**Background**

Offices, clinics and homes without a drinking-water connection buy water in 18.9-litre bottles. They need a floor-standing, top-loading dispenser that gives hot and cold water from an upturned bottle. The maker moulds plastics and presses sheet metal for household appliances.

**Goals**

- Keep 2 L of water chilled to 10 °C or less, and chill 2 L an hour in a 32 °C room.
- Keep 0.8 L of hot water at 75 °C or more, ready 15 minutes after switching on.
- Give at least 1 L/min, hot or cold, into a vessel 160 mm tall. One hand holds the vessel and draws the water, with a push of at most 10 N.
- Pass no hot water when a child pushes the locked hot outlet with 30 N.
- Catch 0.4 L of spills in something the user can take out and empty.
- Offer a closed cupboard for cups, at least 180 mm wide, 180 mm deep and 300 mm high inside.
- Let the user empty and clean the water path without tools.

**Constraints**

- Bottle: 18.9 L, 270 mm across, 55 mm neck, with a cap that opens on an 18 mm spike. Full, it weighs 200 N and may stand for weeks.
- Size without bottle and cord: at most 1,050 mm high, 330 mm wide and 380 mm deep.
- Empty mass: at most 18 kg, so that one person can place it.
- Indoor use at 10 to 32 °C, on 230 V 50 Hz, switched on all day.
- IEC 60335-1, including no tipping on a 10° slope with a full bottle. Wetted parts must suit food contact.
- Volume: 60,000 a year.
- Factory cost: at most 60 US dollars.
- The press line takes sheet up to 1 mm thick.

## Design

## What a bottle and a cup demand

- **Bottle:** 200 N, standing for weeks on whatever closes the top.
- **Chilling:** 2 L an hour from 32 to 10 °C is 2 × 4.19 × 22 / 3.6 = 51 W, before losses.
- **Heating:** 0.95 L from 20 to 85 °C takes 0.95 × 4.19 × 65 = 259 kJ. A 420 W heater does that in 10 minutes, before losses.
- **Hand:** 10 N opens a tap, but 30 N must not open the locked one.

## Stacking everything under the water level

Gravity moves all the water, so heights come first. The bottle seat stands on the cover at 934 mm and the water level at 834 mm. The spouts end at 674 mm, which leaves 160 mm of head, or 1.6 kPa. The hot tank's lid is at 638 mm, below the spouts, so drawing hot water cannot uncover the heater. The compressor shares a deck at 433 mm with the hot tank, and the cupboard fills the space below.

| Choice | Taken | Rejected, and why |
|---|---|---|
| Chilling | 90 W compressor loop | Thermoelectric module: it moves roughly a third of its input at this temperature difference, so 51 W needs about 150 W and a fan |
| Compressor place | Deck above the cupboard | Floor: 5 kg would sit 0.4 m lower, which helps stability. But the compressor needs 162 of the 394 mm there, so the cupboard shrinks to about 230 mm or the bottle rises towards the 1,050 mm limit |
| Taps | Spring valves worked by a paddle | Solenoids: at 1.6 kPa they need large direct-acting valves, plus wiring and a supply, against the cost target |
| Cabinet | Steel sides, plastic front | All plastic: large, thick mouldings would carry the bottle for weeks and creep |

## Holding the level and the cold layer

The seat's 18 mm probe has one channel for water and one for air. When the level covers the air channel's mouth, the bottle stops emptying.

The cold tank is 150 mm across and 190 mm high, but the neck's well hangs in it, so the level stands only 99 mm above its floor. That is 1.7 L. A baffle 75 mm above the floor keeps fresh water off the chilled 1.3 L and leads it down to the hot tank.

Reaching 2 L chilled needs about 40 mm more tank, which raises the bottle by as much if it grows upwards. With the pipes in it and some reserve I take 50 mm, which would ask 200 × 50 / 350 × tan 10° = 5 mm more of the feet, and with the door open they have nothing to spare. So the tank must grow downwards before release, which the model doesn't have yet. Still to be worked out are the new places of decks, taps, hoses and wiring, and a condenser that keeps its surface in 50 mm less height. The cupboard then keeps 370 − 50 = 320 mm, still over the 300 mm asked.

## Carrying 200 N on thin sheet

The seat's rim stands along the outer edge of a ring rib in the cover, and cross ribs lead to the side panels. I take the load as a point at mid-span: 200 × 296 / 4 = 14,800 N·mm. Two full-width ribs and the front and rear walls, all 34 mm deep, give about 1,500 mm³, hence 10 MPa in ABS.

Each side panel is 0.6 mm steel with 22 mm flanges and pressed ribs 1.5 mm deep. About 180 N on two flanges alone, less a 12.3 mm drain hole in each, is 180 / 12 = 15 MPa.

The compressor deck is held to 1 mm sheet, so five swages 3.5 mm deep stiffen it between its flanges.

The feet stand wider than the cabinet. The bottle's 200 N at about 1,130 mm and the dispenser's 150 N at about 500 mm balance at 860 mm, and 860 × tan 10° = 152 mm. Feet under the cabinet would reach only 117 mm behind that weight, and it would tip at about 8°. So the base spreads to 329 mm and carries the rear feet on two lugs behind the cabinet. The soles now reach 156 mm in front of the weight and 159 mm behind it. Sideways they reach 162 mm, less (50 × 62 − 15 × 70) / 350 = 6 mm for the off-centre compressor, which the full hot tank partly balances. The cupboard's door weighs 5 N and swings 280 mm to the compressor's side, which takes 5 × 280 / 350 = 4 mm more. With the door wide open that leaves 152 mm, just what is needed.

Each rear foot pushes up with 350 / 4 = 88 N, 21 mm behind the side panel. Ribs 26 mm high continue the base's own walls there: 88 × 21 / 430 = 4 MPa.

## Opening with a cup, not with a child

The paddle is a bell crank. The valve's spring gives 22 N shut and 31 N open. At full stroke the push is 31 × 17.8 / 87 = 6.3 N.

The pin lifts the stem 2.8 mm. After play and bending I estimate that the seal opens about 1 mm. Over a 7.5 mm bore that is 24 mm², or 1.5 L/min at 1.6 kPa with a discharge factor of 0.6, before hose losses.

On the hot tap, a red slide puts two lugs between the paddle's heels and jaws on the bonnet. The gaps total 0.8 mm at the heels, which lets the lifting pin rise 0.8 × 18 / 46 = 0.3 mm. The pin has 0.15 mm of play in the stem's slot, so the valve rises only 0.15 mm. The seal is squeezed by 0.4 mm, so 0.25 mm is left. But a bedded seal loses about 1 × 18 / 95 = 0.2 mm, and bending under 30 N could use up the last 0.05 mm. Thicker lugs must narrow the gaps, or the seal needs more squeeze; the model has neither yet. Pushing the slide in 4.5 mm clears the heels.

## Keeping heat, steam and mains in their places

A band heater clamps the hot tank. A thermostat opens at 85 °C, and a cut-out above it opens at 95 °C and is reset by hand. A vent pipe leads steam to 34 mm above the cold tank's water. A glass-filled, flame-retardant hood covers the tank's live tabs, and the metal casing, tanks and cooling loop are earthed.

The coil is soldered round the chilled layer only. The condenser hangs on the back without a fan. Its 48 wires alone give 48 × π × 1.5 × 584 = 0.13 m².

## Pieces, materials and processes

| Pieces | Material | Process, and what it asks |
|---|---|---|
| Cover, fascia, front panel | ABS V0 | Injection moulding: 2.5 mm walls, 0.6° draft |
| Door, base, tray, grille, keys, paddles, lock | ABS | Injection moulding: cored bosses, few side cores |
| Bottle seat, baffle, tap bodies, stems | PP, food grade | Injection moulding: no parting line on a seal |
| Liner, cup shelf | PP | Injection moulding |
| Bonnets | Acetal | Injection moulding with two slides |
| Spout sleeves | ABS | Moulded, then chrome plated |
| Seal cups, seat seal, drain plug | Silicone | Pressed |
| Side panels | Steel DC01, 0.6 mm | Pressed, pierced, painted |
| Decks, rear plate | Galvanised steel, 1 and 0.8 mm | Blanked, pierced; the decks flanged |
| Tanks | Stainless 304, 0.6 mm | Deep drawn in three steps: rounded corners, holes last |
| Stubs, long pipes | Stainless 304 tube | Cut, hose end turned |
| Evaporator, suction line | Copper | Tube bending: lapped joints |
| Condenser | Steel | Bent tube and wires, welded, painted |
| Hot tank's lid and stand | Stainless 304, 0.8 and 1 mm | Blanked, pierced; the stand formed |
| Cold jacket, its lid | Foam | Moulded; die cut |
| Terminal cover; light guide | PBT-GF30 V0; PC | Injection moulding |
| Feet | EPDM | Injection moulding |
| Tap and lock springs | Stainless 304 wire | Coiled |
| Light board | FR4 | Etched, placed, soldered |

## Bought, not made

Compressor, drier with capillary, heater, thermostats, switches, fuse, cord, silicone hoses, spring clips and screws are catalogue items. Most screws are one size, 3.5 × 9.5 mm.

## Building it through the open back

1. Weld the hot tank, fit heater, controls and jacket, and screw it to its deck beside the compressor.
2. Join base, feet, side panels and both decks.
3. Solder the coil to the cold tank, add its foam and lower it into the upper deck. Fit the liner.
4. Hang the door. Hang the front panel, with its taps, switches and lights, on two tongues. Screw it from the front, then cover the screws with the fascia.
5. Push on hoses and lay the wiring from behind.
6. Fit drier and condenser, and braze through the opening above the condenser. Evacuate and charge.
7. Close the rear plate; add cover, seat, tray and grille.

## Check against the brief

| Target | Verdict |
|---|---|
| 2 L chilled store | Missed: 1.3 L |
| 10 °C or less, 2 L an hour | To be tested; the thermostat's range is 4 to 10 °C |
| 0.8 L hot | Volume met: about 0.95 L |
| 75 °C in 15 minutes | To be tested; 10 minutes to 85 °C without losses. Staying above 75 °C depends on where the thermostat closes again, which must still be specified |
| 1 L/min | To be tested; estimated at 1.1 to 1.5 L/min |
| 160 mm vessel | Met: 178 mm from spout to grille |
| Push of 10 N, with one hand | Push met: 6.3 N against the spring, and about 1 N more to flex the seal. One hand is enough for cold water only: for hot, the other must hold the sprung slide in until the paddle moves. Question to the buyer: may the child lock take a second hand? If not, the slide needs a catch that the returning paddle releases |
| Locked tap at 30 N | Not shown: after play, a bedded seal is squeezed by only about 0.05 mm, which bending could use up. Lugs or squeeze must change, then bending is to be tested |
| 0.4 L of spills | Met: about 0.56 L |
| Cupboard | Met: 202 × 220 × 370 mm at the narrow end, shelf out; 320 mm high with the larger chilled tank |
| Emptying and cleaning without tools | Emptying met: a hand cap drains the hot tank, the cold tap the chilled layer. Cleaning partly met: seat and baffle lift out, but the hot tank, hoses and taps can only be flushed. Question to the buyer: is flushing them with a descaler enough? |
| 200 N bottle | 10 MPa in the cover; creep to be tested |
| Size | Met: 953 × 329 × 357 mm over tray and base |
| 18 kg | Met: about 15 kg |
| 10° slope | Not shown yet, as the weights and heights are estimates. By sum, without a strap and with the door shut, the feet reach at least 156 mm from the weight, where 152 mm is needed, so it tips at about 10.3° with a full bottle. With the door wide open they reach 152 mm towards the compressor's side, so it tips at about 10.0°, with nothing to spare. This is tight. The centre of gravity must be worked out from weighed pieces; if it lies too high, the base needs ballast. Then it must be tested by tipping, also towards the off-centre compressor, with the door open and with a full drip tray. The rear plate has a loop for a wall strap as a second safeguard |
| Rest of IEC 60335-1, food contact | To be tested |
| 1 mm sheet | Met: none thicker |
| 60,000 a year | Moulding and pressing suit it; cycle times and the hours for brazing and wiring are still to be worked out |
| 60 dollars | Not costed; the parts and labour must be priced before release. Served by lever valves, bimetal controls, a fanless condenser and tap parts shared by both taps |

Other weak spots:

- The top keys switch 230 V beside the bottle. The switches are splash-proof and a rim sheds water forward, but this needs a spillage test.
- The paddle's stroke is long: about 15 mm at the pad, and an estimated 16 mm once the seal has bedded.

design.py (build123d, millimetres) builds the pieces and their assembly, and ends with product, the parts list, where each made piece names the folder of its shop programs. Its other words: bodies: what moves as one, the first standing still; joins: how the copies of a body hold; joints: a tree, each at 0 in the pose drawn; after: joints that move first; holds_by: the pair that keeps a setting, or hand, or load; stops: copies that meet at the end of a range; loops: pins that close a linkage; springs: their two ends; cables: drawn only; order: each copy with the way it comes from, and how far; show: about six seconds of the product at work; comes_out: pulls right out; along: threaded on before the wire is fixed; in_place: wound, tied or threaded where it sits; limbs: a latch, tab or flap that bends as part of its piece; carries: the load of its use; yearly: how many are made in a year; spec: the ratings, loads, sizes and flows of such a product. Part 1 of 3:

FILE: design.py
"""Freestanding hot and cold water dispenser for a 19 litre bottle."""

from functools import cache
from math import cos, radians, sin, tan

from build123d import *


# Cabinet. The plastic front lies before y = 0, the steel body behind it.
W, DEPTH, NOSE, PILLAR = 296, 260, 48, 16
CORNER, SHOULDER, WALL, DRAFT = 26, 18, 2.5, 0.6
BASE_Z, SEAM_Z, SHELF_Z, BROW_Z, SIDE_Z, TOP_Z = 13, 448, 496, 712, 900, 934
SIDE_T, FLANGE, SIDE_L = 0.6, 22, SIDE_Z - BASE_Z
RELIEF, TOE_W = 2.5, 18
FRAME_L, FRAME_W, FRAME_BAND, BEAD_DEEP, BEAD_SLOPE = 846, 212, 16, 1.5, 35
RIB_L, RIB_W, RIB_DROP = 754, 9, 21
PILOT, CLEAR, BOSS = 2.7, 4, 7.5  # for 3.5 mm tapping screws
SCREW_X, END_SCREW_Y = 137, (50, 210)
PANEL_SCREW_Z, RAIL_Z, HATCH_SCREW_Z, SIDE_EARTH_Z = (790, 888), (54, 626), 660, 590
CLIP_T, DRAIN_Z, DRAIN_HOLE = 0.5, 449, 12.3
REAR_FACE, REAR_SCREW_Z = DEPTH + CLIP_T, (HATCH_SCREW_Z, *PANEL_SCREW_Z)
DECK_T, DECK_W, DECK_D = 1, 291, DEPTH - 2 * SIDE_T
LOW_DECK_Z, LOW_SCREW_Z, HIGH_DECK_Z, HIGH_SCREW_Z, NOTCH_W, NOTCH_Z = 433, 468, 760, 772, 252, 14
SWAGE_X, SWAGE_W, SWAGE_L, SWAGE_R, SWAGE_H = (-105, -35, 0, 62, 125), 12, 198, 4, 3.5
TONGUE_X, TONGUE_W, TONGUE_H, COVER_LIP = 60, 20, 5, 3
BASE_T, BASE_RIM_Z, FOOT_D, FOOT_X, FOOT_Y = 3.5, 39, 36, 146.5, (-2.5, 280)  # wide enough for a 10 degree slope; the front feet clear the hinge pin
LINER_W, LINER_H, LINER_D, LINER_Z, LINER_DRAFT, LEDGE_Z = 238, 382, 222, 230, 1, 220
LINER_SCREW_X, LINER_SCREW_Z, GROOVE_H, GROOVE_DEEP = 90, (27, 438.5), 15, 12  # the upper screws' heads pass under the door's top wall

# Door
DOOR_Z, DOOR_H, DOOR_GAP = BASE_Z + 0.8, 432, 2
HINGE_X, HINGE_Y, DOOR_SWING, MAGNET_X, MAGNET_Z = 139.7, -22, 174.5, -133, 330
HINGE_D, HINGE_L, HINGE_DEEP, HINGE_RIB = 4, 28, 22, 18  # two diameters from the pins to the door's side

# Alcove and drip tray
ALCOVE_W, ALCOVE_Y, ALCOVE_Z, ALCOVE_R = 244, 45, 462, 10
CEILING_Z, POD_W, POD_Y, POD_Z = 747, 230, -36, 920
TRAY_W, TRAY_D, TRAY_H, TRAY_BAND, TRAY_BOW = 242, 91, 34, 13, 9
RING_X, RING_Y, RING_D, RING_HOLE, SLOT_W, SLOT_PITCH = 56, 36, 44, 29, 3.5, 8
GRILLE_INSET, GATE_SINK = 1.9, 0.6
CATCH_W, CATCH_L, CATCH_ARM, CATCH_BARB, CATCH_BEND = 20, 29, 24, 1.1, 3

# Taps. Heights are above the axis of the inlet.
TAP_X, TAP_Y, TAP_Z = 51, -16, 700
SLEEVE_D, SLEEVE_TOP, SLEEVE_Z, NOZZLE_D, NOZZLE_Z = 31, 11.5, -18, 16, -26
BOWL_D, SEAT_Z, BONNET_Z, BONNET_SCREW_Y, TAP_SCREW_Z, SLEEVE_SCREW_Y = 24, -3, 20, 15.5, 11, 35
ARM, PIVOT_Z, SWING, COLLAR_Z, CUP_Z, CUP_LEDGE_Z, GUIDE_L, BUFFER_D = 18, 28, 9, 7.5, 17.3, 6, 8.5, 11
LIFT = round(ARM * sin(radians(SWING)), 2)
PADDLE_W, PADDLE_WINDOW, PADDLE_L, PADDLE_LEAN, PADDLE_FACE = 46, 36, 98, 10, 41
PADDLE_EYE = 6.5  # over two diameters from each pin to the paddle's edge
PAD_W, PAD_H, PAD_DROP, PAD_PEG_X = 37, 12.5, 86, 11
TAP_BACK = ALCOVE_Y - TAP_Y

# Child lock, keys and lights
TAB_W, TAB_H = 31, 13.5
LOCK_Z, LOCK_T, LOCK_TRAVEL, LOCK_SPRING_L, LOCK_PEG_L, LUG_Y, LUG_W, LATCH = BONNET_Z + WALL, 3, 4.5, 14, 3, 28, 6, 3.2
KEY_W, KEY_D, KEY_H, KEY_PITCH, KEY_Y, KEY_Z, KEY_TRAVEL, KEY_RAKE = 49.5, 42, 12, 52, -22, 928.5, 3, 30
SLIDER_X, SLIDER_Y, SLIDER_TRAVEL, SLIDER_PEG = -10, -12, 7, 3.5
LED_PITCH, LED_Z, LENS_D = 34, 758, 4.5
BOARD_W, BOARD_H, BOARD_Y, BOARD_RISE = 104, 40, -23.4, 14
BOARD_HOLE_X, BOARD_HOLE_Y, BOARD_PAD_X, BOARD_PAD_Y = 46, 14, (-LED_PITCH, 0, LED_PITCH, LED_PITCH / 2), 14
FASCIA_SCREW_X, FASCIA_SCREW_Z = 104, 910
BROW_SCREW_X, BROW_SCREW_Y, BROW_SINK, BROW_T, BROW_LUG = 133, -23, 3.3, 5.5, 8

# Bottle seat and tanks
TANK_Y, COLLAR_D, COLLAR_H = 140, 176, 19
THROAT_Z, TIP_Z, PORT_Z, WELL_Z, PROBE_TAIL, VENT_R, VENT_Z = -36, -46, -58, -97, 18, 60, -6.6
BAYONET_R, BAYONET_L, BAYONET_TOE, BAYONET_TURN = 81, 17, 7, 5
TANK_T, COLD_D, COLD_H, COLD_RIM, COLD_Z, BAFFLE_H = 0.6, 150, 190, 162, 735, 75
FOAM, JACKET_Y, JACKET_NECK, JACKET_D, JACKET_BORE = 10, TANK_Y + 6, 193.5, 208, 175
JACKET_Z, JACKET_H = COLD_Z - FOAM, SIDE_Z - COLD_Z
HOT_D, HOT_H, HOT_RIM, HOT_X, HOT_Y, HOT_Z, LID_T = 96, 135, 108, -70, 135, 502, 0.8
PIPE_D, PIPE_T, STUB_L, PIPE_L, NECK_D, NECK_L, SENSOR_D, SENSOR_L = 11, 1.3, 28, 160, 10, 16, 6, 80
COLD_OUT, HOT_OUT, FEED, VENT, SENSOR = (TAP_X, 110), (-TAP_X, 110), (-40, 140), (-58, 160), (-15, 185)
STAND_TOP, STAND_W, STAND_D, STAND_H, STAND_SCREW_X = 40, 66, 36, HOT_Z - LOW_DECK_Z, 27
STAT_Z, STUD_PITCH, HEATER_Z, HEATER_LUG, LID_STUD = (75, 110), 24, 12, 65, (-95, 150)
GUARD_W, GUARD_H, GUARD_FRONT, GUARD_BACK, GUARD_STUD, GUARD_WIRE_Z = 46, 142, 36, 96, (14, 44), 92

# Cooling loop
COIL_D, COIL_R, COIL_PITCH, COIL_TURNS, COIL_BEND, COIL_Z = 6, 78.05, 9, 5.75, 18, COLD_Z + 18
COIL_IN, COIL_OUT, TAIL_Z, LAP = (COIL_R, 170), (40, TANK_Y + COIL_R), 662, 10
SUCTION_D, SUCTION_T, SUCTION_BEND, LOOP_Y, LOOP_Z = 8, 0.9, 16, 70, 625
COMP_X, COMP_Y, COMP_Z, COMP_FEET = 62, 155, LOW_DECK_Z + 12, (80, 170)
RUNS, RUN_L, RUN_PITCH, RUN_Z, TUBE_D, TUBE_BEND, INLET_X, RISER_Y, RISER_Z = 16, 230, 36, 610, 5, 12, 110, -32, 700
WIRE_D, WIRE_PITCH, WIRES, WIRE_L, RAIL_L, RAIL_W, RAIL_T = 1.5, 10, 24, 584, 288, 16, 1
RUN_Y = REAR_FACE + RAIL_T + WIRE_D + TUBE_D / 2
SUCTION, DISCHARGE, PROCESS, DRIER = (100, 165, 595), (65, 208, 588), (18, 180, 595), (122, 225, 644)

# Electrical fittings
BUSH, BLOCK, EARTH, REAR_EARTH = (-118, 205), (-120, 150), (-90, 238), (-72, 790)
GLAND, FUSE, COLD_STAT, PLUG_X = (-110, 805), (-110, 850), (-76, 830), 30
CORD_D, CORD_BEND, GLAND_L, TAG_T, TAG_L, TAG_H = 6.5, 35, 22, 0.8, 9, 8
REAR_T, REAR_W, REAR_H, REAR_Z = 0.8, 290, 264, 766
GILLS, GILL_W, GILL_L, GILL_PITCH, GILL_Z = 17, 4, 70, 12, 700
STRAP, STRAP_L, STRAP_W, STRAP_H = (95, 870), 40, 14, 4

UP, DOWN, FRONT, BACK, RIGHT, LEFT = (0, 0, 1), (0, 0, -1), (0, -1, 0), (0, 1, 0), (1, 0, 0), (-1, 0, 0)
ADD, CUT, KEEP, APART = Mode.ADD, Mode.SUBTRACT, Mode.INTERSECT, Mode.PRIVATE
SIDES, SLOPE = (-1, 1), tan(radians(DRAFT))


def on(way, x=0, y=0, z=0):
    """A work plane that faces this way."""
    return Plane((x, y, z), x_dir=(0, 1, 0) if way[0] else (1, 0, 0), z_dir=way)


def pad(plane, w, h, depth, r=0, mode=ADD, draft=DRAFT, edge=0):
    """A drafted block with corner radius r, and radius edge round its far face."""
    with BuildPart(mode=APART) as block:
        with BuildSketch():
            RectangleRounded(w, h, r) if r else Rectangle(w, h)
        extrude(amount=depth, taper=draft)
        if edge:
            fillet(block.faces().sort_by(Axis.Z)[-1].edges(), edge)
    return add(plane * block.part, mode=mode) if mode != APART else plane * block.part


def peg(plane, d, depth, mode=ADD, draft=0):
    """A round boss or hole; a positive draft narrows it."""
    tip = d / 2 - depth * tan(radians(draft))
    add(Solid.make_cone(d / 2, tip, depth, plane) if draft else Solid.make_cylinder(d / 2, depth, plane), mode=mode)


def outline(points):
    """A polygon of (u, v) or (u, v, corner radius) in the open sketch."""
    Polygon(*[p[:2] for p in points], align=None)
    for p in points:
        if len(p) > 2:
            fillet(vertices().sort_by_distance((*p[:2], 0))[0], p[2])


def turned(points, mode=ADD, plane=Plane.XY):
    """An outline of (radius, height), revolved."""
    with BuildPart(mode=APART) as body:
        with BuildSketch(Plane.XZ):
            outline(points)
        revolve(axis=Axis.Z)
    add(plane * body.part, mode=mode)


def folded(points, t, width):
    """Sheet along a centre line of (y, z), with bends of one thickness inside."""
    with BuildPart(mode=APART) as sheet:
        with BuildSketch(Plane.YZ):
            with BuildLine():
                FilletPolyline(*points, radius=1.5 * t)
            trace(line_width=t)
        extrude(amount=width / 2, both=True)
    add(sheet.part)


def piped(points, d, bore, r, mode=ADD):
    """A tube through these corners, bent to radius r."""
    with BuildPart(mode=APART) as tube:
        with BuildLine() as path:
            FilletPolyline(*points, radius=r)
        with BuildSketch(Plane(points[0], z_dir=Vector(points[1]) - Vector(points[0]))):
            Circle(d / 2)
            Circle(bore / 2, mode=CUT)
        sweep(path=path.wire())
    add(tube.part, mode=mode)


@cache
def make_ring(d, bore, length):
    with BuildPart(mode=APART) as ring:
        peg(Plane.XY, d, length)
        if bore:
            peg(Plane.XY, bore, length, CUT)
    return ring.part


def nose(z0, z1, inset=0, start=0, wider=0):
    """A block with the cabinet's rounded front, or the hollow inside it."""
    with BuildPart(mode=APART) as block:
        pad(on(FRONT, 0, -start, (z0 + z1) / 2), W + wider - 2 * inset, z1 - z0 - 2 * inset, NOSE - start - inset)
        fillet(block.faces().sort_by(Axis.Y)[0].edges().filter_by(Axis.Z), CORNER - inset)
    return block.part


# ---- Cabinet

def side_form(inset, deep=FLANGE):
    """The outer or inner form of a side panel: x runs up the cabinet, z points outward."""
    lean, shift = 90 - BEAD_SLOPE, 2 * inset * tan(radians(BEAD_SLOPE / 2))
    run = 2 * BEAD_DEEP / tan(radians(BEAD_SLOPE))
    with BuildPart(mode=APART) as form:
        pad(on(UP, z=-deep), SIDE_L - 2 * inset, DEPTH - 2 * inset, deep - inset, draft=0, edge=1.8 - inset)
        pad(on(DOWN, z=-inset), FRAME_L + shift, FRAME_W + shift, BEAD_DEEP, 8 + shift / 2, CUT, lean)
        island = run - 2 * FRAME_BAND - shift
        pad(on(UP, z=-inset - BEAD_DEEP), FRAME_L + island, FRAME_W + island, BEAD_DEEP, 6 - shift / 2, ADD, lean)
        pad(on(DOWN, -RIB_DROP, 0, -inset), RIB_L + shift, RIB_W + shift, BEAD_DEEP, 4 + shift / 2, CUT, lean)
    return form.part


SIDE_MID = (BASE_Z + SIDE_Z) / 2
FLANGE_HOLES = [*[(z - SIDE_MID, CLEAR) for z in (LOW_SCREW_Z, HIGH_SCREW_Z, *REAR_SCREW_Z, *RAIL_Z)], (SIDE_EARTH_Z - SIDE_MID, 4.5), (DRAIN_Z - SIDE_MID, DRAIN_HOLE)]


def make_side_panel():
    with BuildPart() as side:
        add(side_form(0))
        add(side_form(SIDE_T), mode=CUT)
        with GridLocations(SIDE_L, DEPTH, 2, 2):  # corner reliefs for the flanges
            Box(2 * RELIEF, 2 * RELIEF, 2 * FLANGE, mode=CUT)
        for s in SIDES:  # the upright flanges end in toes that stand on the base, the front one over its foot
            pad(on(UP, (RELIEF - SIDE_L) / 2, s * (DEPTH - SIDE_T) / 2, -FLANGE), RELIEF, SIDE_T, TOE_W, draft=0)
        for x, d in FLANGE_HOLES:
            peg(on(BACK, x, -DEPTH / 2, SCREW_X - W / 2), d, DEPTH, CUT)
        for y in END_SCREW_Y:
            peg(on(RIGHT, -SIDE_L / 2, y - DEPTH / 2, SCREW_X - W / 2), CLEAR, SIDE_L, CUT)
    return side.part


def make_base():
    high, inner = BASE_RIM_Z - BASE_Z, 2 * (SCREW_X - FLANGE / 2) - 3
    with BuildPart() as base:
        pad(on(UP, 0, 133.5, -BASE_T), 2 * FOOT_X + FOOT_D, 331, BASE_T, 10)
        pad(on(UP, 0, 299, -BASE_T), 236, 82, BASE_T + 1, 10, CUT, -DRAFT)  # open behind the cabinet, between the lugs of the rear feet
        pad(on(UP, 0, 129), inner, 256.8, high, 3)
        with GridLocations(82, 85, 3, 3):  # pockets between the ribs that carry the liner
            pad(on(DOWN, 0, 129, high), 80.4, 83, high, 2, CUT)
        for s in SIDES:
            pad(on(UP, s * LINER_SCREW_X, 6.5), 7, 10, LINER_SCREW_Z[0] - BASE_Z + 3.5)
            pad(on(UP, s * LINER_SCREW_X, 6.5, -BASE_T), 3.5, 6, LINER_SCREW_Z[0] - BASE_Z, mode=CUT)
            peg(on(BACK, s * LINER_SCREW_X, 0, LINER_SCREW_Z[0] - BASE_Z), PILOT, 9.5, CUT)
            for x, y, w, l in ((123.2, 274, 2.2, 48), (162.8, 274.5, 2.2, 27), (143, 261.6, 40.4, 2.2)):  # ribs stiffen the lugs
                pad(on(UP, s * x, y), w, l, high)
            for y in FOOT_Y:
                peg(on(DOWN, s * FOOT_X, y, -BASE_T), 9, 4.5, draft=1)
                peg(on(UP, s * FOOT_X, y, -BASE_T - 4.5), PILOT, 9, CUT)
            for y in END_SCREW_Y:
                peg(on(DOWN, s * SCREW_X, y, -BASE_T), BOSS, 6.5, draft=1)
                peg(on(DOWN, s * SCREW_X, y), PILOT, BASE_T + 6.5, CUT)
        peg(on(DOWN, HINGE_X, HINGE_Y), HINGE_D + 0.3, BASE_T, CUT)
    return base.part


def make_foot():
    with BuildPart() as foot:
        turned([(4.5, 0), (FOOT_D / 2 - 1, 0, 1), (FOOT_D / 2, 9.5), (4.7, 9.5), (4.6, 5), (2, 5), (2, 3.5), (4.3, 3.5)])
    return foot.part


def deck(screw_z):
    """A steel deck with its face on z = 0, flanged up at front and rear."""
    half = (DECK_D - DECK_T) / 2
    folded([(-half, screw_z + 6), (-half, -DECK_T / 2), (half, -DECK_T / 2), (half, screw_z + 6)], DECK_T, DECK_W)
    for s in SIDES:
        peg(on(BACK, s * SCREW_X, -DEPTH / 2, screw_z), PILOT, DEPTH, CUT)


def grid(x, y, dx, dy):
    return [(x + i * dx / 2, y + j * dy / 2) for i in SIDES for j in SIDES]


LOW_DECK_HOLES = [*[(*p, 6.6) for p in grid(COMP_X, COMP_Y, *COMP_FEET)], *[(HOT_X, HOT_Y + s * STAND_SCREW_X, CLEAR) for s in SIDES]]
HIGH_DECK_HOLES = [(0, JACKET_Y, JACKET_NECK + 1), (*BUSH, 22), (*EARTH, 4.5), *[(BLOCK[0], BLOCK[1] + s * 20, PILOT) for s in SIDES]]


def make_compressor_deck():
    with BuildPart() as plate:
        deck(LOW_SCREW_Z - LOW_DECK_Z)
        pad(on(BACK, 0, -DEPTH / 2, NOTCH_Z + 20), NOTCH_W, 40, DEPTH, 3, CUT, 0)
        for x in SWAGE_X:  # swages carry the load to the flanges
            for z, mode in ((-DECK_T, ADD), (0, CUT)):
                pad(on(DOWN, x, 0, z), SWAGE_W + 2 * SWAGE_H, SWAGE_L + 2 * SWAGE_H, SWAGE_H, SWAGE_R + SWAGE_H, mode, 45)
        for x, y, d in LOW_DECK_HOLES:
            peg(on(DOWN, x, y - DEPTH / 2), d, DECK_T, CUT)
        for s in SIDES:  # the front panel hangs on two tongues
            pad(on(BACK, s * TONGUE_X, -DECK_D / 2, NOTCH_Z), TONGUE_W, 2 * TONGUE_H, DECK_T, 2, draft=0)
            peg(on(BACK, s * LINER_SCREW_X, -DEPTH / 2, LINER_SCREW_Z[1] - LOW_DECK_Z), PILOT, 3, CUT)
        peg(on(FRONT, -SCREW_X, DEPTH / 2, DRAIN_Z - LOW_DECK_Z), DRAIN_HOLE, 3, CUT)
    return plate.part


def make_tank_deck():
    with BuildPart() as plate:
        deck(HIGH_SCREW_Z - HIGH_DECK_Z)
        for x, y, d in HIGH_DECK_HOLES:
            peg(on(DOWN, x, y - DEPTH / 2), d, DECK_T, CUT)
    return plate.part


REAR_HOLES = [*[(s * SCREW_X, z, CLEAR) for s in SIDES for z in REAR_SCREW_Z], *[(s * SCREW_X, HIGH_SCREW_Z, 9) for s in SIDES], (*GLAND, 12.3), (*FUSE, 12.3),
              (*COLD_STAT, 8), (*REAR_EARTH, 4.5), *[(COLD_STAT[0], COLD_STAT[1] + s * 14, 4.5) for s in SIDES]]
GILL_X = [(k - GILLS // 2) * GILL_PITCH for k in range(GILLS)]
TUBE_NOTCH = INLET_X - TUBE_D, DRIER[0] + TUBE_D, DRIER[2] + TUBE_D - REAR_Z
REAR_EDGE = [(-REAR_W / 2, -REAR_H / 2, 3), (TUBE_NOTCH[0], -REAR_H / 2, 2), (TUBE_NOTCH[0], TUBE_NOTCH[2], 2), (TUBE_NOTCH[1], TUBE_NOTCH[2], 2),
             (TUBE_NOTCH[1], -REAR_H / 2, 2), (REAR_W / 2, -REAR_H / 2, 3), (REAR_W / 2, REAR_H / 2, 3), (-REAR_W / 2, REAR_H / 2, 3)]


def make_rear_plate():  # it shuts the opening above the condenser, through which the loop is brazed and serviced
    bridge = [(-STRAP_L / 2, 0), (STRAP_H - STRAP_L / 2, -STRAP_H), (STRAP_L / 2 - STRAP_H, -STRAP_H), (STRAP_L / 2, 0)]
    with BuildPart() as plate:
        with BuildSketch():
            outline(REAR_EDGE)
            with Locations([(x, GILL_Z - REAR_Z) for x in GILL_X]):
                SlotCenterToCenter(GILL_L, GILL_W, 90, mode=CUT)
            with Locations((STRAP[0], STRAP[1] - REAR_Z)):
                Rectangle(STRAP_L, STRAP_W, mode=CUT)
        extrude(amount=REAR_T)
        with BuildSketch(on(FRONT, STRAP[0], STRAP[1] - REAR_Z)):  # takes a 25 mm wall strap against tipping
            outline(bridge + [(u, v + REAR_T) for u, v in bridge[::-1]])
        extrude(amount=STRAP_W / 2, both=True)
        for x, z, d in REAR_HOLES:
            peg(on(UP, x, z - REAR_Z), d, REAR_T, CUT)
    return plate.part

def make_liner():  # a plain cupboard, not chilled
    groove = on(BACK, 0, -1.4, LEDGE_Z + GROOVE_H / 2 - LINER_Z)
    with BuildPart() as liner:
        pad(on(BACK, 0, -1.4), 250, 430, 2, 6)
        for inset, mode in ((0, ADD), (2, CUT)):  # the shelf slides in a groove of each side wall
            pad(on(BACK, 0, -1.4), LINER_W - 2 * GROOVE_DEEP - 2 * inset, LINER_H - 2 * inset, LINER_D - inset, 11 - inset, mode, LINER_DRAFT, 5 - inset)
            pad(groove, LINER_W - 2 * inset, GROOVE_H + 4 - 2 * inset, LINER_D - 8 - inset, 5.5 - inset, mode)
        for s in SIDES:
            for z in LINER_SCREW_Z:
                peg(on(BACK, s * LINER_SCREW_X, -1.4, z - LINER_Z), CLEAR, 2, CUT)
    return liner.part


def make_cup_shelf():
    with BuildPart() as shelf:
        pad(Plane.XY, LINER_W - 14, 200, 10, 8, draft=2, edge=3)
        pad(Plane.XY, LINER_W - 19, 195, 7.5, 5.5, CUT, 2)
    return shelf.part


@cache
def door_form():
    with BuildPart(mode=APART) as form:
        add(nose(0, DOOR_H, start=DOOR_GAP))
        fillet([e for e in form.edges() if e.center().Y < -DOOR_GAP - 1 and abs(e.center().Z - DOOR_H / 2) > 100], 1.5)
    return form.part

def make_door():
    magnet = on(FRONT, MAGNET_X, -DOOR_GAP, MAGNET_Z - DOOR_Z)
    with BuildPart() as door:
        add(nose(0, DOOR_H, WALL, DOOR_GAP))
        turned([(4.5, -1), (6.2, -1), (6.6, NOSE), (4.1, NOSE)], CUT, magnet)
        for z in (3.7, HINGE_DEEP - 3.5, DOOR_H - HINGE_DEEP + 3.5, DOOR_H - 3.7):  # hinge ribs
            pad(on(BACK, HINGE_X, -NOSE, z), HINGE_RIB, 3, NOSE - 10, mode=CUT, draft=0.5)
        room = door.part
        add(door_form(), mode=Mode.REPLACE)
        add(room, mode=CUT)
        peg(magnet, 10.1, 2, CUT)
        pad(on(FRONT, -W / 2, -DOOR_GAP, 385), 8, 70, 15, mode=CUT, draft=5)  # finger grip
        peg(on(UP, HINGE_X, HINGE_Y), HINGE_D, HINGE_DEEP, CUT)
        peg(on(DOWN, HINGE_X, HINGE_Y, DOOR_H), HINGE_D, HINGE_DEEP, CUT)
    return door.part


def alcove(grow=0):
    high = CEILING_Z - ALCOVE_Z
    return pad(on(BACK, 0, -NOSE, ALCOVE_Z + high / 2), ALCOVE_W + 2 * grow, high + 2 * grow, NOSE + ALCOVE_Y + grow, ALCOVE_R + grow, APART, edge=8 + grow)


@cache
def panel_form(inset):
    """The front panel without its alcove, or the hollow behind it."""
    with BuildPart(mode=APART) as form:
        add(nose(SEAM_Z, SHELF_Z, inset))
        if not inset:
            fillet([e for e in form.edges() if e.center().Y < -1 and e.center().Z > SHELF_Z - 2], 2.5)
        pad(on(FRONT, z=(SEAM_Z + BROW_Z - 0.3) / 2), W - 2 * inset, BROW_Z - 0.3 - SEAM_Z - 2 * inset, PILLAR - inset)
        pad(on(FRONT, z=800), W - 6 - 2 * inset, 210 - 2 * inset, PILLAR - inset)
        pad(on(FRONT, z=830), POD_W - 2 * inset, 2 * (POD_Z - 830 + (-inset if inset else 0.5)), -POD_Y - inset)
        split(bisect_by=Plane.XY.offset(POD_Z), keep=Keep.BOTTOM)
    return form.part


def tongue_slot(s):
    return pad(on(DOWN, s * TONGUE_X, SIDE_T + DECK_T / 2, SEAM_Z + WALL), TONGUE_W + 0.8, DECK_T + 0.5, 30, mode=APART, draft=-DRAFT)


def make_front_panel():
    with BuildPart() as panel:
        add(panel_form(0))
        add(panel_form(WALL) - alcove(WALL), mode=CUT)
        add(alcove(WALL).split(on(BACK, y=-5)))
        add(alcove(), mode=CUT)
        for s in SIDES:  # fixings: eyes below, and screws that go in from the front before the fascia is on
            pad(on(BACK, s * TONGUE_X, 0, SEAM_Z + WALL / 2), TONGUE_W + 12, WALL, 7)
            add(tongue_slot(s), mode=CUT)
            for z in PANEL_SCREW_Z:
                pad(on(BACK, s * (SCREW_X + 0.5), 1 - PILLAR, z), 13, 12, PILLAR - 1 - CLIP_T, 2)
                peg(on(BACK, s * SCREW_X, -PILLAR, z), 8.2, PILLAR - CLIP_T - WALL, CUT, DRAFT)
                peg(on(FRONT, s * SCREW_X, 0, z), CLEAR, PILLAR, CUT)
            peg(on(BACK, s * FASCIA_SCREW_X, POD_Y, FASCIA_SCREW_Z), CLEAR, WALL, CUT)
            lug = on(FRONT, s * BROW_SCREW_X, -PILLAR, BROW_Z + BROW_T + BROW_LUG / 2)
            pad(lug, BOSS, BROW_LUG, 11)
            pad(lug.offset(-WALL), 3.5, 4, 6, mode=CUT)
            peg(on(UP, s * BROW_SCREW_X, BROW_SCREW_Y, BROW_Z), PILOT, 20, CUT)
            boss = on(FRONT, s * BOARD_HOLE_X, BOARD_Y - 1.6, LED_Z + BOARD_RISE + BOARD_HOLE_Y)  # the light board lies inside the cabinet
            peg(boss, 6.2, 9, draft=-DRAFT)
            peg(boss, 2.3, 8.8, CUT)
            peg(on(BACK, s * TAP_X, ALCOVE_Y, TAP_Z), 13.5, WALL, CUT)
            for t in SIDES:
                peg(on(BACK, s * TAP_X, ALCOVE_Y, TAP_Z + t * TAP_SCREW_Z), 3.2, WALL, CUT)
        pad(on(BACK, 0, ALCOVE_Y, ALCOVE_Z + TRAY_H - 0.9), CATCH_W + 3, 4.2, WALL, mode=CUT, draft=0)  # the tray's catch passes this slot and snaps up behind the ledge
        pad(on(BACK, 0, ALCOVE_Y, ALCOVE_Z + TRAY_H + 2.2), CATCH_W, 2, TRAY_D + CATCH_ARM - NOSE - ALCOVE_Y - 0.3)
        pad(on(UP, 0, POD_Y / 2, POD_Z), 170, -POD_Y, 3, draft=0)  # a rim on three sides sheds spills to the front, outside the cabinet
        pad(on(UP, 0, POD_Y / 2 - 1.6, POD_Z), 166.8, -POD_Y, 3, mode=CUT, draft=0)
        for k in (-1, 0, 1):
            peg(on(DOWN, k * KEY_PITCH, KEY_Y, POD_Z), 16.2, 4, CUT)
            peg(on(BACK, k * LED_PITCH, POD_Y, LED_Z), LENS_D + 0.3, WALL, CUT)
        pad(on(UP, SLIDER_X - KEY_PITCH, KEY_Y + SLIDER_Y + 1.5, POD_Z), 2.4, 6.5, KEY_Z + KEY_H - POD_Z - SLIDER_PEG - 3.4)  # stop under the slider
        peg(on(FRONT, -TAP_X, ALCOVE_Y, TAP_Z + LOCK_Z + LOCK_T / 2), 4, LOCK_PEG_L, draft=2)  # seats the lock's spring and stops the lock
        add(pad(on(BACK, HINGE_X, -NOSE, SEAM_Z + 3.7), HINGE_RIB, 3, NOSE - 10, mode=APART) & panel_form(0))  # hinge rib
        peg(on(UP, HINGE_X, HINGE_Y, SEAM_Z), HINGE_D + 0.3, 6, CUT)
    return panel.part


@cache
def fascia_form(inset):
    high = TOP_Z - BROW_Z
    with BuildPart(mode=APART) as form:
        pad(on(FRONT, z=high / 2), W - 2 * inset, high - 2 * inset, NOSE + 1)
        fillet(form.edges().filter_by(lambda e: e.center().Z > high - 5 and abs(e.center().Y + NOSE / 2) < 2), SHOULDER - inset)
        add(nose(-9, high + 9, inset, wider=0.8), mode=KEEP)
        if not inset:
            fillet([e for e in form.edges() if e.center().Z > high - 12 and e.center().Y < -25 and e.bounding_box().max.Y < -10], 2.5)
    return form.part


def brow_core(s):
    """The sunk seat and the hole of a screw under the fascia."""
    place = on(DOWN, s * BROW_SCREW_X, BROW_SCREW_Y - 5, BROW_SINK)
    return pad(place, 8, 19, 30, 3.5, APART, -1) + Solid.make_cylinder(CLEAR / 2, BROW_T + 1, on(UP, s * BROW_SCREW_X, BROW_SCREW_Y))


def make_fascia():
    inside, reach = WALL - NOSE, NOSE - PILLAR
    with BuildPart() as fascia:
        add(fascia_form(0))
        add(fascia_form(WALL) - [pad(on(BACK, s * BROW_SCREW_X, -NOSE), 12.5, 2 * (BROW_T + reach * SLOPE), reach, mode=APART) for s in SIDES], mode=CUT)
        pad(on(FRONT, z=TOP_Z - BROW_Z), 2 * KEY_PITCH + KEY_W + 0.8, 12, KEY_D / 2 - KEY_Y + 0.3, mode=CUT)
        pad(on(FRONT), W - 2 * WALL, 12, PILLAR + 0.5, mode=CUT)  # the soffit is cut back
        pad(on(FRONT), ALCOVE_W, 12, 37, mode=CUT)
        for k in (-1, 0, 1):
            peg(on(BACK, k * LED_PITCH, -NOSE, LED_Z - BROW_Z), LENS_D + 0.3, WALL, CUT)
        pad(on(FRONT, -TAP_X, 12 - NOSE), TAB_W + 1.4, 2 * TAB_H + 1.4, 12, 1, CUT)
        for s in SIDES:  # two screws from behind and two from below
            peg(on(BACK, s * FASCIA_SCREW_X, inside, FASCIA_SCREW_Z - BROW_Z), BOSS, POD_Y - inside, draft=DRAFT)
            peg(on(FRONT, s * FASCIA_SCREW_X, POD_Y, FASCIA_SCREW_Z - BROW_Z), PILOT, POD_Y - inside, CUT)
            add(brow_core(s), mode=CUT)
    return fascia.part


def cover_form(inset):
    with BuildPart(mode=APART) as form:
        pad(Plane.XY, W - 2 * inset, DEPTH - 2 * inset, TOP_Z - SIDE_Z - inset)
        fillet(form.faces().sort_by(Axis.Z)[-1].edges().filter_by(Axis.Y), SHOULDER - inset)
        if not inset:
            fillet([e for e in form.faces().sort_by(Axis.Y)[-1].edges() if e.center().Z > 1], 2.5)
    return form.part


EAR_Y = REAR_FACE + REAR_T + WALL / 2 - DEPTH / 2


def make_top_cover():
    high, y = TOP_Z - SIDE_Z, TANK_Y - DEPTH / 2
    with BuildPart() as cover:
        add(cover_form(WALL))
        for dy in (-99, -35, 35, 99):  # ribs carry the bottle to the sides
            pad(on(DOWN, 0, y + dy, high), W, 1.8, high, mode=CUT, draft=0.5)
        peg(on(UP, 0, y), 170, high, draft=0.5)
        add(cover_form(WALL), mode=KEEP)
        turned([(84.4, 4), (85.7, 4), (86, high), (84.1, high)], CUT, on(UP, 0, y))
        turned([(76.6, 27.4), (78.4, 27.4), (78.5, high), (76.5, high)], CUT, on(UP, 0, y))
        room = cover.part
        add(cover_form(0), mode=Mode.REPLACE)
        add(room, mode=CUT)
        peg(on(DOWN, 0, y, high), 146, WALL, CUT)
        turned([(83.7, 0), (85, 0), (84.9, 3), (83.8, 3)], plane=on(UP, 0, y, high))  # keeps spills out of the bayonet slots
        pad(on(UP, 0, -DEPTH / 2 - 1), 250, 2 * COVER_LIP - 2, 2.3)  # this lip hooks under the front panel
        for s in SIDES:  # bayonet slots, and ears for two screws from the rear
            pad(on(DOWN, 0, y + s * BAYONET_R, high), BAYONET_L + 1, 4, WALL, mode=CUT, draft=0)
            pad(on(UP, s * SCREW_X, EAR_Y - 1), 14, WALL + 2, 6)
            pad(on(DOWN, s * SCREW_X, EAR_Y), 14, WALL, 19, draft=0.5)
            peg(on(BACK, s * SCREW_X, DEPTH / 2, REAR_SCREW_Z[-1] - SIDE_Z), CLEAR, 5, CUT)
    return cover.part


def tray_form(inset):
    """The drip tray or its hollow, with the middle of its lower front edge at the origin."""
    with BuildPart(mode=APART) as form:
        pad(on(DOWN, 0, TRAY_D / 2 - 15, TRAY_H), TRAY_W - 2 * inset, TRAY_D + 30 - 2 * inset, TRAY_H - inset, 14 - inset, edge=ALCOVE_R - inset)
        split(bisect_by=Plane((0, inset, TRAY_H), z_dir=(0, 1, SLOPE)))
    return form.part


def tray_rim(inset):
    """The bowed outline of the tray's rim."""
    x, sag = TRAY_W / 2 - inset, inset - 0.5
    with BuildSketch(mode=APART) as rim:
        with BuildLine():
            Polyline((x, sag), (x, TRAY_D - inset), (-x, TRAY_D - inset), (-x, sag))
            ThreePointArc((-x, sag), (0, sag - TRAY_BOW), (x, sag))
        make_face()
        fillet(rim.vertices().group_by(Axis.Y)[-1], 14 - inset)
    return rim.face()


def rim_block(inset, depth, top):
    """The rim's outline, drafted downward."""
    with BuildPart(mode=APART) as block:
        with BuildSketch():
            add(tray_rim(inset))
        extrude(amount=depth, taper=DRAFT)
    return Pos(0, 0, top) * Rot(0, 180, 0) * block.part


def make_drip_tray():
    with BuildPart() as tray:
        add(tray_form(0))
        add(rim_block(0, TRAY_BAND, TRAY_H))
        add(tray_form(3), mode=CUT)
        add(rim_block(3, TRAY_BAND - WALL, TRAY_H), mode=CUT)
        add(rim_block(1.6, 3, TRAY_H), mode=CUT)  # ledge for the grille
        pad(on(UP, 0, TRAY_D / 2, 2), 2.2, 60, TRAY_H - 5)  # rib under the grille
        with BuildSketch(on(RIGHT, 0, TRAY_D, TRAY_H)):  # the catch holds the tray down, and in against a pull of 10 N
            outline([(-1, 0), (-1, -2), (CATCH_L, -2), (CATCH_L, 0), (CATCH_ARM + 2, CATCH_BARB), (CATCH_ARM + CATCH_BARB, CATCH_BARB), (CATCH_ARM, 0)])
        extrude(amount=CATCH_W / 2, both=True)
    return tray.part


def make_grille():
    with BuildPart() as grille:
        add(rim_block(GRILLE_INSET, 3, 3))
        with BuildSketch():
            with Locations((0, TRAY_D / 2 - 2.5)):
                with GridLocations(0, SLOT_PITCH, 1, 11):
                    Rectangle(TRAY_W, SLOT_W)
            add(tray_rim(6), mode=KEEP)
            with Locations((-RING_X, RING_Y), (RING_X, RING_Y)):
                Circle(RING_D / 2, mode=CUT)
                Rectangle(5, 2 * TRAY_D, mode=CUT)
                Circle(RING_HOLE / 2)
            with Locations((0, TRAY_D - GRILLE_INSET)):  # the rear edge is set back between the corners, so that the gate's stub clears the tray
                Rectangle(TRAY_W, 2 * GATE_SINK)
        extrude(amount=3, mode=CUT)
    return grille.part


# ---- Taps, child lock and keys

def make_tap_body():
    r = BOWL_D / 2
    with BuildPart() as body:
        turned([(0, NOZZLE_Z), (5, NOZZLE_Z), (5.08, -15), (6.2, -9), (r, -8.5), (r, BONNET_Z), (0, BONNET_Z)])
        pad(on(DOWN, z=BONNET_Z), 6.5, 2 * BONNET_SCREW_Y + 6.5, 8, 3.2)
        turned([(0, 0), (5.5, 0), (6.3, TAP_BACK + 2), (NECK_D / 2, TAP_BACK + 3.5), (NECK_D / 2, TAP_BACK + 14), (PIPE_D / 2, TAP_BACK + 14.5),
                (4.7, TAP_BACK + 19), (0, TAP_BACK + 19)], plane=on(BACK))
        for way in (RIGHT, LEFT):  # wall flange, and the web that stiffens the inlet
            pad(on(way, 0, TAP_BACK - 1.25), 2.5, 2 * TAP_SCREW_Z + 6.5, 7, draft=0.5)
            pad(on(way, 0, (TAP_BACK + r - 2) / 2), TAP_BACK - r, 2 * TAP_SCREW_Z + 4, WALL / 2)
        peg(on(UP, 0, SLEEVE_SCREW_Y, SLEEVE_Z + 1.5), 6.2, 12)
        peg(on(UP, 0, SLEEVE_SCREW_Y, SLEEVE_Z + 1.5), 2.3, 8.8, CUT)
        for s in SIDES:
            peg(on(FRONT, 0, TAP_BACK, s * TAP_SCREW_Z), 6.2, 9)
            peg(on(FRONT, 0, TAP_BACK, s * TAP_SCREW_Z), 2.3, 7.6, CUT)
            peg(on(DOWN, 0, s * BONNET_SCREW_Y, BONNET_Z), 2.3, 8, CUT)
        for core in tap_cores():
            add(core, mode=CUT)
    return body.part


def tap_cores():
    """The bowl with its valve seat and the ledge for the seal cup, the spout and the inlet."""
    with BuildPart(mode=APART) as bowl:
        turned([(0, SEAT_Z), (5.4, SEAT_Z), (5.8, -6), (8.95, -6), (9.1, CUP_LEDGE_Z), (9.9, CUP_LEDGE_Z), (10.05, BONNET_Z), (0, BONNET_Z)])
    spout = Solid.make_cone(4, 3.75, SEAT_Z - NOZZLE_Z, on(UP, z=NOZZLE_Z))
    inlet = Solid.make_cone(3.8, 3.15, TAP_BACK + 11, on(FRONT, y=TAP_BACK + 19))
    return bowl.part, spout, inlet


def sleeve_form(inset):
    deep = SLEEVE_TOP - SLEEVE_Z - inset
    with BuildPart(mode=APART) as form:
        peg(on(DOWN, z=SLEEVE_TOP), SLEEVE_D - 2 * inset, deep, draft=DRAFT)
        pad(on(DOWN, 0, TAP_BACK / 2 + inset, SLEEVE_TOP), 22 - 2 * inset, TAP_BACK - 0.4 + 2 * inset, deep)
        if not inset:
            peg(on(DOWN, z=SLEEVE_Z), NOZZLE_D, SLEEVE_Z - NOZZLE_Z, draft=2)
    return form.part


def make_spout_sleeve():
    with BuildPart() as sleeve:
        add(sleeve_form(0))
        add(sleeve_form(1.5), mode=CUT)
        peg(on(UP, z=NOZZLE_Z), 10.4, 10, CUT, -DRAFT)
        peg(on(UP, 0, SLEEVE_SCREW_Y, SLEEVE_Z), 3.2, 1.5, CUT)
    return sleeve.part


def make_seal_cup():
    with BuildPart() as cup:
        turned([(0, SEAT_Z - 0.4), (6, SEAT_Z - 0.4), (6, 4.8, 0.5), (8.9, CUP_LEDGE_Z), (10.1, CUP_LEDGE_Z), (10.1, CUP_Z), (8.85, CUP_Z),
                (8.85, CUP_LEDGE_Z + 1.1, 0.5), (6.7, 6), (2.2, 6), (2.2, 3), (3.2, 3), (3.2, 0.5), (0, 0.5)])
    return cup.part


def make_stem():
    with BuildPart() as stem:
        turned([(0, 0.5), (3.2, 0.6), (3.2, 2.9), (2.2, 3), (2.2, 6), (6.7, 6.1), (6.7, COLLAR_Z), (0, COLLAR_Z + 0.1)])
        pad(on(UP, z=COLLAR_Z), 3, 7.4, PIVOT_Z + 4.5 - COLLAR_Z, draft=0)
        pad(on(RIGHT, -2, 0, PIVOT_Z), 4, 3.3, 4, 1.5, CUT, 0)
    return stem.part


def bonnet_cores(way, x):
    """The pivot hole, the slot for the lifting pin, and the room for the lock under the jaw."""
    z, jaw = PIVOT_Z - BONNET_Z, WALL + LOCK_T + 0.3
    return [Solid.make_cylinder(1.6, 60, on(way, x, -ARM, z)), pad(on(way, x, 0, z + 1.7), 4.8, 7.6, 60, 2, APART, 0),
            pad(on(way, x, LUG_Y + 10, jaw / 2), 20, jaw, 60, mode=APART, draft=0)]


def make_bonnet():
    front, rear = -ARM - 4, LUG_Y + LOCK_TRAVEL + 3
    with BuildPart() as bonnet:
        pad(on(UP, 0, (front + LUG_Y) / 2), 35.4, LUG_Y - front, WALL, 1)
        peg(on(DOWN), 10, GUIDE_L, draft=DRAFT)
        turned([(7.4, 0), (9.05, 0), (8.98, -6.4), (8.5, -7.2), (7.5, -7.2)])
        pad(on(DOWN, z=WALL), 3.6, 8, 14, mode=CUT, draft=0.5)
        for s in SIDES:
            pad(on(UP, s * 16.1, (front + rear) / 2), 3, rear - front - 0.4, 16, 1)
            peg(on(UP, 0, s * BONNET_SCREW_Y), 3.2, WALL, CUT)
        for core in bonnet_cores(RIGHT, -30):
            add(core, mode=CUT)
    return bonnet.part


def leaned(y, z):
    """A place beside the pivot, as the leaning paddle has it."""
    lean = radians(PADDLE_LEAN)
    return y * cos(lean) - z * sin(lean), y * sin(lean) + z * cos(lean)


HEEL_Y, HEEL_Z = ARM + LUG_Y + LATCH, LOCK_Z - 0.5 - PIVOT_Z
PADDLE_PINS = (0, 0), leaned(ARM, 0)
PADDLE_BACK = [leaned(ARM + 2, PADDLE_EYE), leaned(HEEL_Y - 6, HEEL_Z), leaned(HEEL_Y - 1, HEEL_Z), leaned(HEEL_Y, HEEL_Z - 1), (PADDLE_FACE + 3.5, -PADDLE_L)]


def make_paddle():
    """A bell crank about the origin. The lock bears on its heels; the buffer behind the pad meets the alcove's wall."""
    rear, tilt = PADDLE_BACK[-2][0], radians(PADDLE_LEAN - SWING)
    reach = rear + PADDLE_EYE + 1
    buffer = (ARM + TAP_BACK + (PAD_DROP - BUFFER_D / 2) * sin(tilt)) / cos(tilt) - PADDLE_FACE
    with BuildPart() as paddle:
        with BuildSketch(Plane.YZ):
            outline([*PADDLE_BACK, (PADDLE_FACE, -PADDLE_L), (PADDLE_FACE, -11, 3), (-PADDLE_EYE, -6), (-PADDLE_EYE, 5.5)][::-1])
        extrude(amount=PADDLE_W / 2, both=True)
        pad(on(FRONT, 0, rear, 20 - (PADDLE_L + 20) / 2), PADDLE_W, PADDLE_L + 20, reach, 7, KEEP)
        pad(on(BACK, 0, rear - reach, -18), PADDLE_WINDOW + 2 * reach * SLOPE, 96, reach, 6, CUT)
        peg(on(BACK, 0, PADDLE_FACE, -PAD_DROP), BUFFER_D, buffer, draft=DRAFT)
        peg(on(BACK, 0, PADDLE_FACE, -PAD_DROP), BUFFER_D - 4, buffer - 2, CUT, DRAFT)
        for y, z in PADDLE_PINS:
            peg(on(RIGHT, -PADDLE_W / 2, y, z), 3, PADDLE_W, CUT)
        for s in SIDES:
            peg(on(BACK, s * PAD_PEG_X, PADDLE_FACE, -PAD_DROP), 3, 5, CUT)
    return paddle.part


def make_pad():
    with BuildPart() as plate:
        pad(Plane.XY, PAD_W, PAD_H, 1.5, 2, draft=5)
        for s in SIDES:
            peg(on(DOWN, s * PAD_PEG_X), 2.8, 3)
    return plate.part


def make_lock_tab():
    """It slides on the hot tap's bonnet. Until it is pushed in, its lugs lie between the paddle's heels and the bonnet's jaws."""
    face, top = -NOSE - TAP_Y - 2, LOCK_Z + LOCK_T
    plates = ((28.6, face + 1, LUG_Y + LUG_W), (PADDLE_W, LUG_Y, LUG_Y + LUG_W), (8, LUG_Y, TAP_BACK - LOCK_SPRING_L), (2.8, LUG_Y, TAP_BACK - LOCK_PEG_L - LOCK_TRAVEL))
    with BuildPart() as tab:
        pad(on(DOWN, 0, face + LOCK_T / 2, top), TAB_W, LOCK_T, TAB_H, 1, edge=0.6)
        for wide, front, rear in plates:  # slide, lugs, spring seat and spring guide
            pad(on(DOWN, 0, (front + rear) / 2, top), wide, rear - front, LOCK_T, draft=0)
        pad(on(DOWN, 0, -4.5, top), 9, 48, LOCK_T, 3, CUT, 0)
    return tab.part

def key_form(inset):
    """A key or its hollow; the back of it slopes down to the top cover."""
    rake = on((0, sin(radians(KEY_RAKE)), cos(radians(KEY_RAKE))), 0, KEY_D / 2, TOP_Z - KEY_Z)
    with BuildPart(mode=APART) as form:
        pad(Plane.XY, KEY_W - 2 * inset, KEY_D - 2 * inset, KEY_H - inset, 2.5 - inset / 2, draft=3, edge=0 if inset else 1.5)
        split(bisect_by=rake.offset(-inset), keep=Keep.BOTTOM)
    return form.part


def make_key(slot=False):
    with BuildPart() as key:
        add(key_form(0))
        add(key_form(2), mode=CUT)
        pad(on(UP, 0, -KEY_D / 2), KEY_W - 10, 2.4, 2)  # the lip under the fascia keeps the key on
        peg(on(DOWN, z=KEY_H - 2), 9, 6, draft=1)  # socket for the switch
        peg(on(DOWN, z=KEY_H - 2), 5.92, 6, CUT)
        if slot:
            pad(on(DOWN, SLIDER_X + SLIDER_TRAVEL / 2 - 2, SLIDER_Y, KEY_H), 9.05 + SLIDER_TRAVEL, 5.3, 2, 1, CUT, 0)
    return key.part


def make_heating_key():
    return make_key(slot=True)


def make_key_slider():
    with BuildPart() as slider:
        pad(Plane.XY, 21, 12, 4.5, 3, draft=10, edge=1.5)
        pad(on(DOWN, -2), 9, 5, 1.6, 1, draft=0)
        peg(on(DOWN), 5, SLIDER_PEG)
        peg(on(UP, z=-SLIDER_PEG), 1.7, 6.4, CUT)
    return slider.part


def make_light_board():
    with BuildPart() as board:
        pad(Plane.XY, BOARD_W, BOARD_H, 1.6, draft=0)
        for s in SIDES:
            peg(on(UP, s * BOARD_HOLE_X, BOARD_HOLE_Y), 3.2, 1.6, CUT)
    return board.part

def make_light_guide():
    """Three clear posts on a bar that is bonded over their holes: no live part lies outside the front panel."""
    with BuildPart() as guide:
        pad(Plane.XY, 2 * LED_PITCH + 12, 10, 2, 2)
        for k in (-1, 0, 1):
            peg(on(UP, k * LED_PITCH), LENS_D, NOSE + POD_Y, draft=DRAFT)
            peg(on(DOWN, k * LED_PITCH), LENS_D, BOARD_Y - POD_Y - 4.6, draft=DRAFT)
    return guide.part


# ---- Water path

def bayonet_gap(s):
    """The gap over a hook's toe, into which the top cover's wall turns."""
    return pad(on((0, s, 0), s * (BAYONET_L / 2 + 1 - BAYONET_TOE / 2), s * (BAYONET_R - 2), -WALL / 2 - 0.1), BAYONET_TOE + 2, WALL + 0.2, 40, mode=APART, draft=0)


def make_bottle_seat():
    """The throat centres the standard 55 mm bottle neck before the 18 mm probe opens its cap."""
    r, h, under, tail = COLLAR_D / 2, COLLAR_H, WELL_Z - WALL, WELL_Z - PROBE_TAIL
    with BuildPart() as seat:
        turned([(r, 0), (r - 1.5, h, 7), (76, h, 5), (70, 11, 5), (69.9, 6, 4), (31, THROAT_Z, 4), (30, WELL_Z, 2), (9.2, WELL_Z), (8.7, TIP_Z - 5), (7, TIP_Z),
                (6.2, TIP_Z), (6, PORT_Z), (6.6, tail), (8.5, tail), (8.7, under), (32.4, under, 4), (33.5, THROAT_Z - 1, 4), (69.6, 2, 0.6), (70, -22), (71.9, -22, 1.2),
                (72.5, 10, 3), (77.2, h - WALL, 3), (r - 3.8, h - WALL, 4.5), (r - WALL, 0)])
        pad(on(DOWN, z=TIP_Z + 1), 24, 5, TIP_Z + 1 - PORT_Z, mode=CUT, draft=2)  # ports in the probe
        pad(on(UP, 7.5, 0, tail), 12, 24, under - tail, mode=CUT)  # the air channel's mouth sets the water level
        pad(on(DOWN, 1.5, 0, PORT_Z), 2.2, 15, PORT_Z - tail, draft=0.5)  # this wall parts water from air
        pad(on(UP, 1.5, 0, PORT_Z), 2.2, 13, TIP_Z - PORT_Z, draft=0.5)
        peg(on(DOWN, 0, VENT_R), 2, 12, CUT)  # air vent
        for s in SIDES:  # bayonet hooks
            pad(on(DOWN, 0, s * BAYONET_R, h - 2), BAYONET_L, 2.4, h + 3.7, draft=0.5)
            add(bayonet_gap(s), mode=CUT)
    return seat.part


def make_seat_seal():  # the seat squeezes its bead against the tank
    with BuildPart() as seal:
        turned([(81, 0), (81, 3), (73.5, 3), (72.8, 0), (72.8, -4), (71.5, -5.2), (71.5, -6.2), (72.8, -7.4), (72.8, -11), (74.6, -11), (74.6, -3), (76, -1), (77.5, 0)])
    return seal.part


def cup_line(d, high, rim, inset):
    """The outside or inside of a drawn cup, from its axis to its rim."""
    return [(0, inset), (d / 2 - inset, inset, 6 - inset), (d / 2 - inset, high - TANK_T + inset, 3 + inset), (rim / 2, high - TANK_T + inset)]


def tank(d, high, rim, holes):
    with BuildPart(mode=APART) as cup:
        turned(cup_line(d, high, rim, 0) + cup_line(d, high, rim, TANK_T)[::-1])
        for x, y, d in holes:
            peg(on(UP, x, y), d, TANK_T, CUT)
    return cup.part


COLD_PORTS = [*[(*p, PIPE_D) for p in (COLD_OUT, FEED, VENT)], (*SENSOR, SENSOR_D)]
COLD_HOLES, HOT_HOLES = [(x, y - TANK_Y, d + 0.1) for x, y, d in COLD_PORTS], [(0, 0, PIPE_D + 0.1)]
LID_HOLES = [(x - HOT_X, y - HOT_Y) for x, y in (HOT_OUT, FEED, VENT)]


def make_cold_tank():
    return tank(COLD_D, COLD_H, COLD_RIM, COLD_HOLES)


def make_hot_tank():
    return tank(HOT_D, HOT_H, HOT_RIM, HOT_HOLES)


def make_hot_lid():
    with BuildPart() as lid:
        peg(Plane.XY, HOT_RIM, LID_T)
        for x, y in LID_HOLES:
            peg(on(UP, x, y), PIPE_D + 0.1, LID_T, CUT)
    return lid.part


HOSE_END = [(NECK_D / 2, 0), (PIPE_D / 2, 2), (PIPE_D / 2, 3), (NECK_D / 2, 3.7), (NECK_D / 2, NECK_L), (PIPE_D / 2, NECK_L + 0.5)]


def beaded(length):
    """A tube whose first end has a lead-in, a bead, a neck for the hose's clip and a shoulder."""
    bore = PIPE_D / 2 - PIPE_T
    with BuildPart() as tube:
        turned([*HOSE_END, (PIPE_D / 2, length), (bore, length), (bore, 0)])
    return tube.part


def make_stub():
    return beaded(STUB_L)


def make_long_pipe():
    return beaded(PIPE_L)


def make_tank_stand():
    a, b, z = STAND_W / 2, (STAND_TOP - 1) / 2, STAND_H - 0.5
    with BuildPart() as stand:
        folded([(-a, 0.5), (-b, 0.5), (-b, z), (b, z), (b, 0.5), (a, 0.5)], 1, STAND_D)
        peg(on(DOWN, z=STAND_H), 20, 1, CUT)
        for s in SIDES:
            peg(on(UP, 0, s * STAND_SCREW_X), PILOT, 1, CUT)
    return stand.part


def make_baffle():
    (x, y, _), (vx, vy, _), h = *COLD_HOLES[1:3], BAFFLE_H
    with BuildPart() as baffle:
        turned([(0, h), (70, h), (70.2, h - 6), (68.4, h - 6), (68.2, h - 2), (0, h - 2)])
        turned([(0, -14), (4, -14), (4.15, 0), (5.4, 0), (6.2, h - 2), (0, h - 2)], plane=on(UP, x, y))  # a slip fit in the hot tank's feed
        turned([(0, -14), (3.2, -14), (3.05, 2), (3.7, 4), (4.5, h), (0, h)], CUT, on(UP, x, y))
        peg(on(UP, vx, vy, h - 2), PIPE_D + 1, 2, CUT)
        pad(on(UP, x - 2, y - 22, h), 2.8, 22, 60)  # pull tab
        for place in PolarLocations(22, 3):  # these end under the bottle seat, so that it can't float off its stub
            peg(on(UP, place.position.X, place.position.Y, h), 3.5, TOP_Z + WELL_Z - WALL - COLD_Z - h - 2.5, draft=1)
    return baffle.part


def make_cold_jacket():  # it hangs by its shoulder in the tank deck
    neck, r, bore, step = JACKET_NECK / 2, JACKET_D / 2, JACKET_BORE / 2, HIGH_DECK_Z - JACKET_Z
    with BuildPart() as jacket:
        turned([(0, 0), (neck - 0.7, 0, 4), (neck, step), (r - 2.5, step), (r, JACKET_H), (bore + 3, JACKET_H), (bore, FOAM), (0, FOAM)])
        for x, y, d in (*COLD_PORTS, (*COIL_IN, COIL_D), (*COIL_OUT, COIL_D)):
            peg(on(DOWN, x, y - JACKET_Y, FOAM), d - 0.1, FOAM, CUT, 0.5)
    return jacket.part


def make_jacket_lid():  # it grips the tank, and shuts room air off the coil
    with BuildPart() as lid:
        peg(Plane.XY, JACKET_D, FOAM)
        peg(on(UP, 0, TANK_Y - JACKET_Y), COLD_D - 1, FOAM, CUT)
    return lid.part
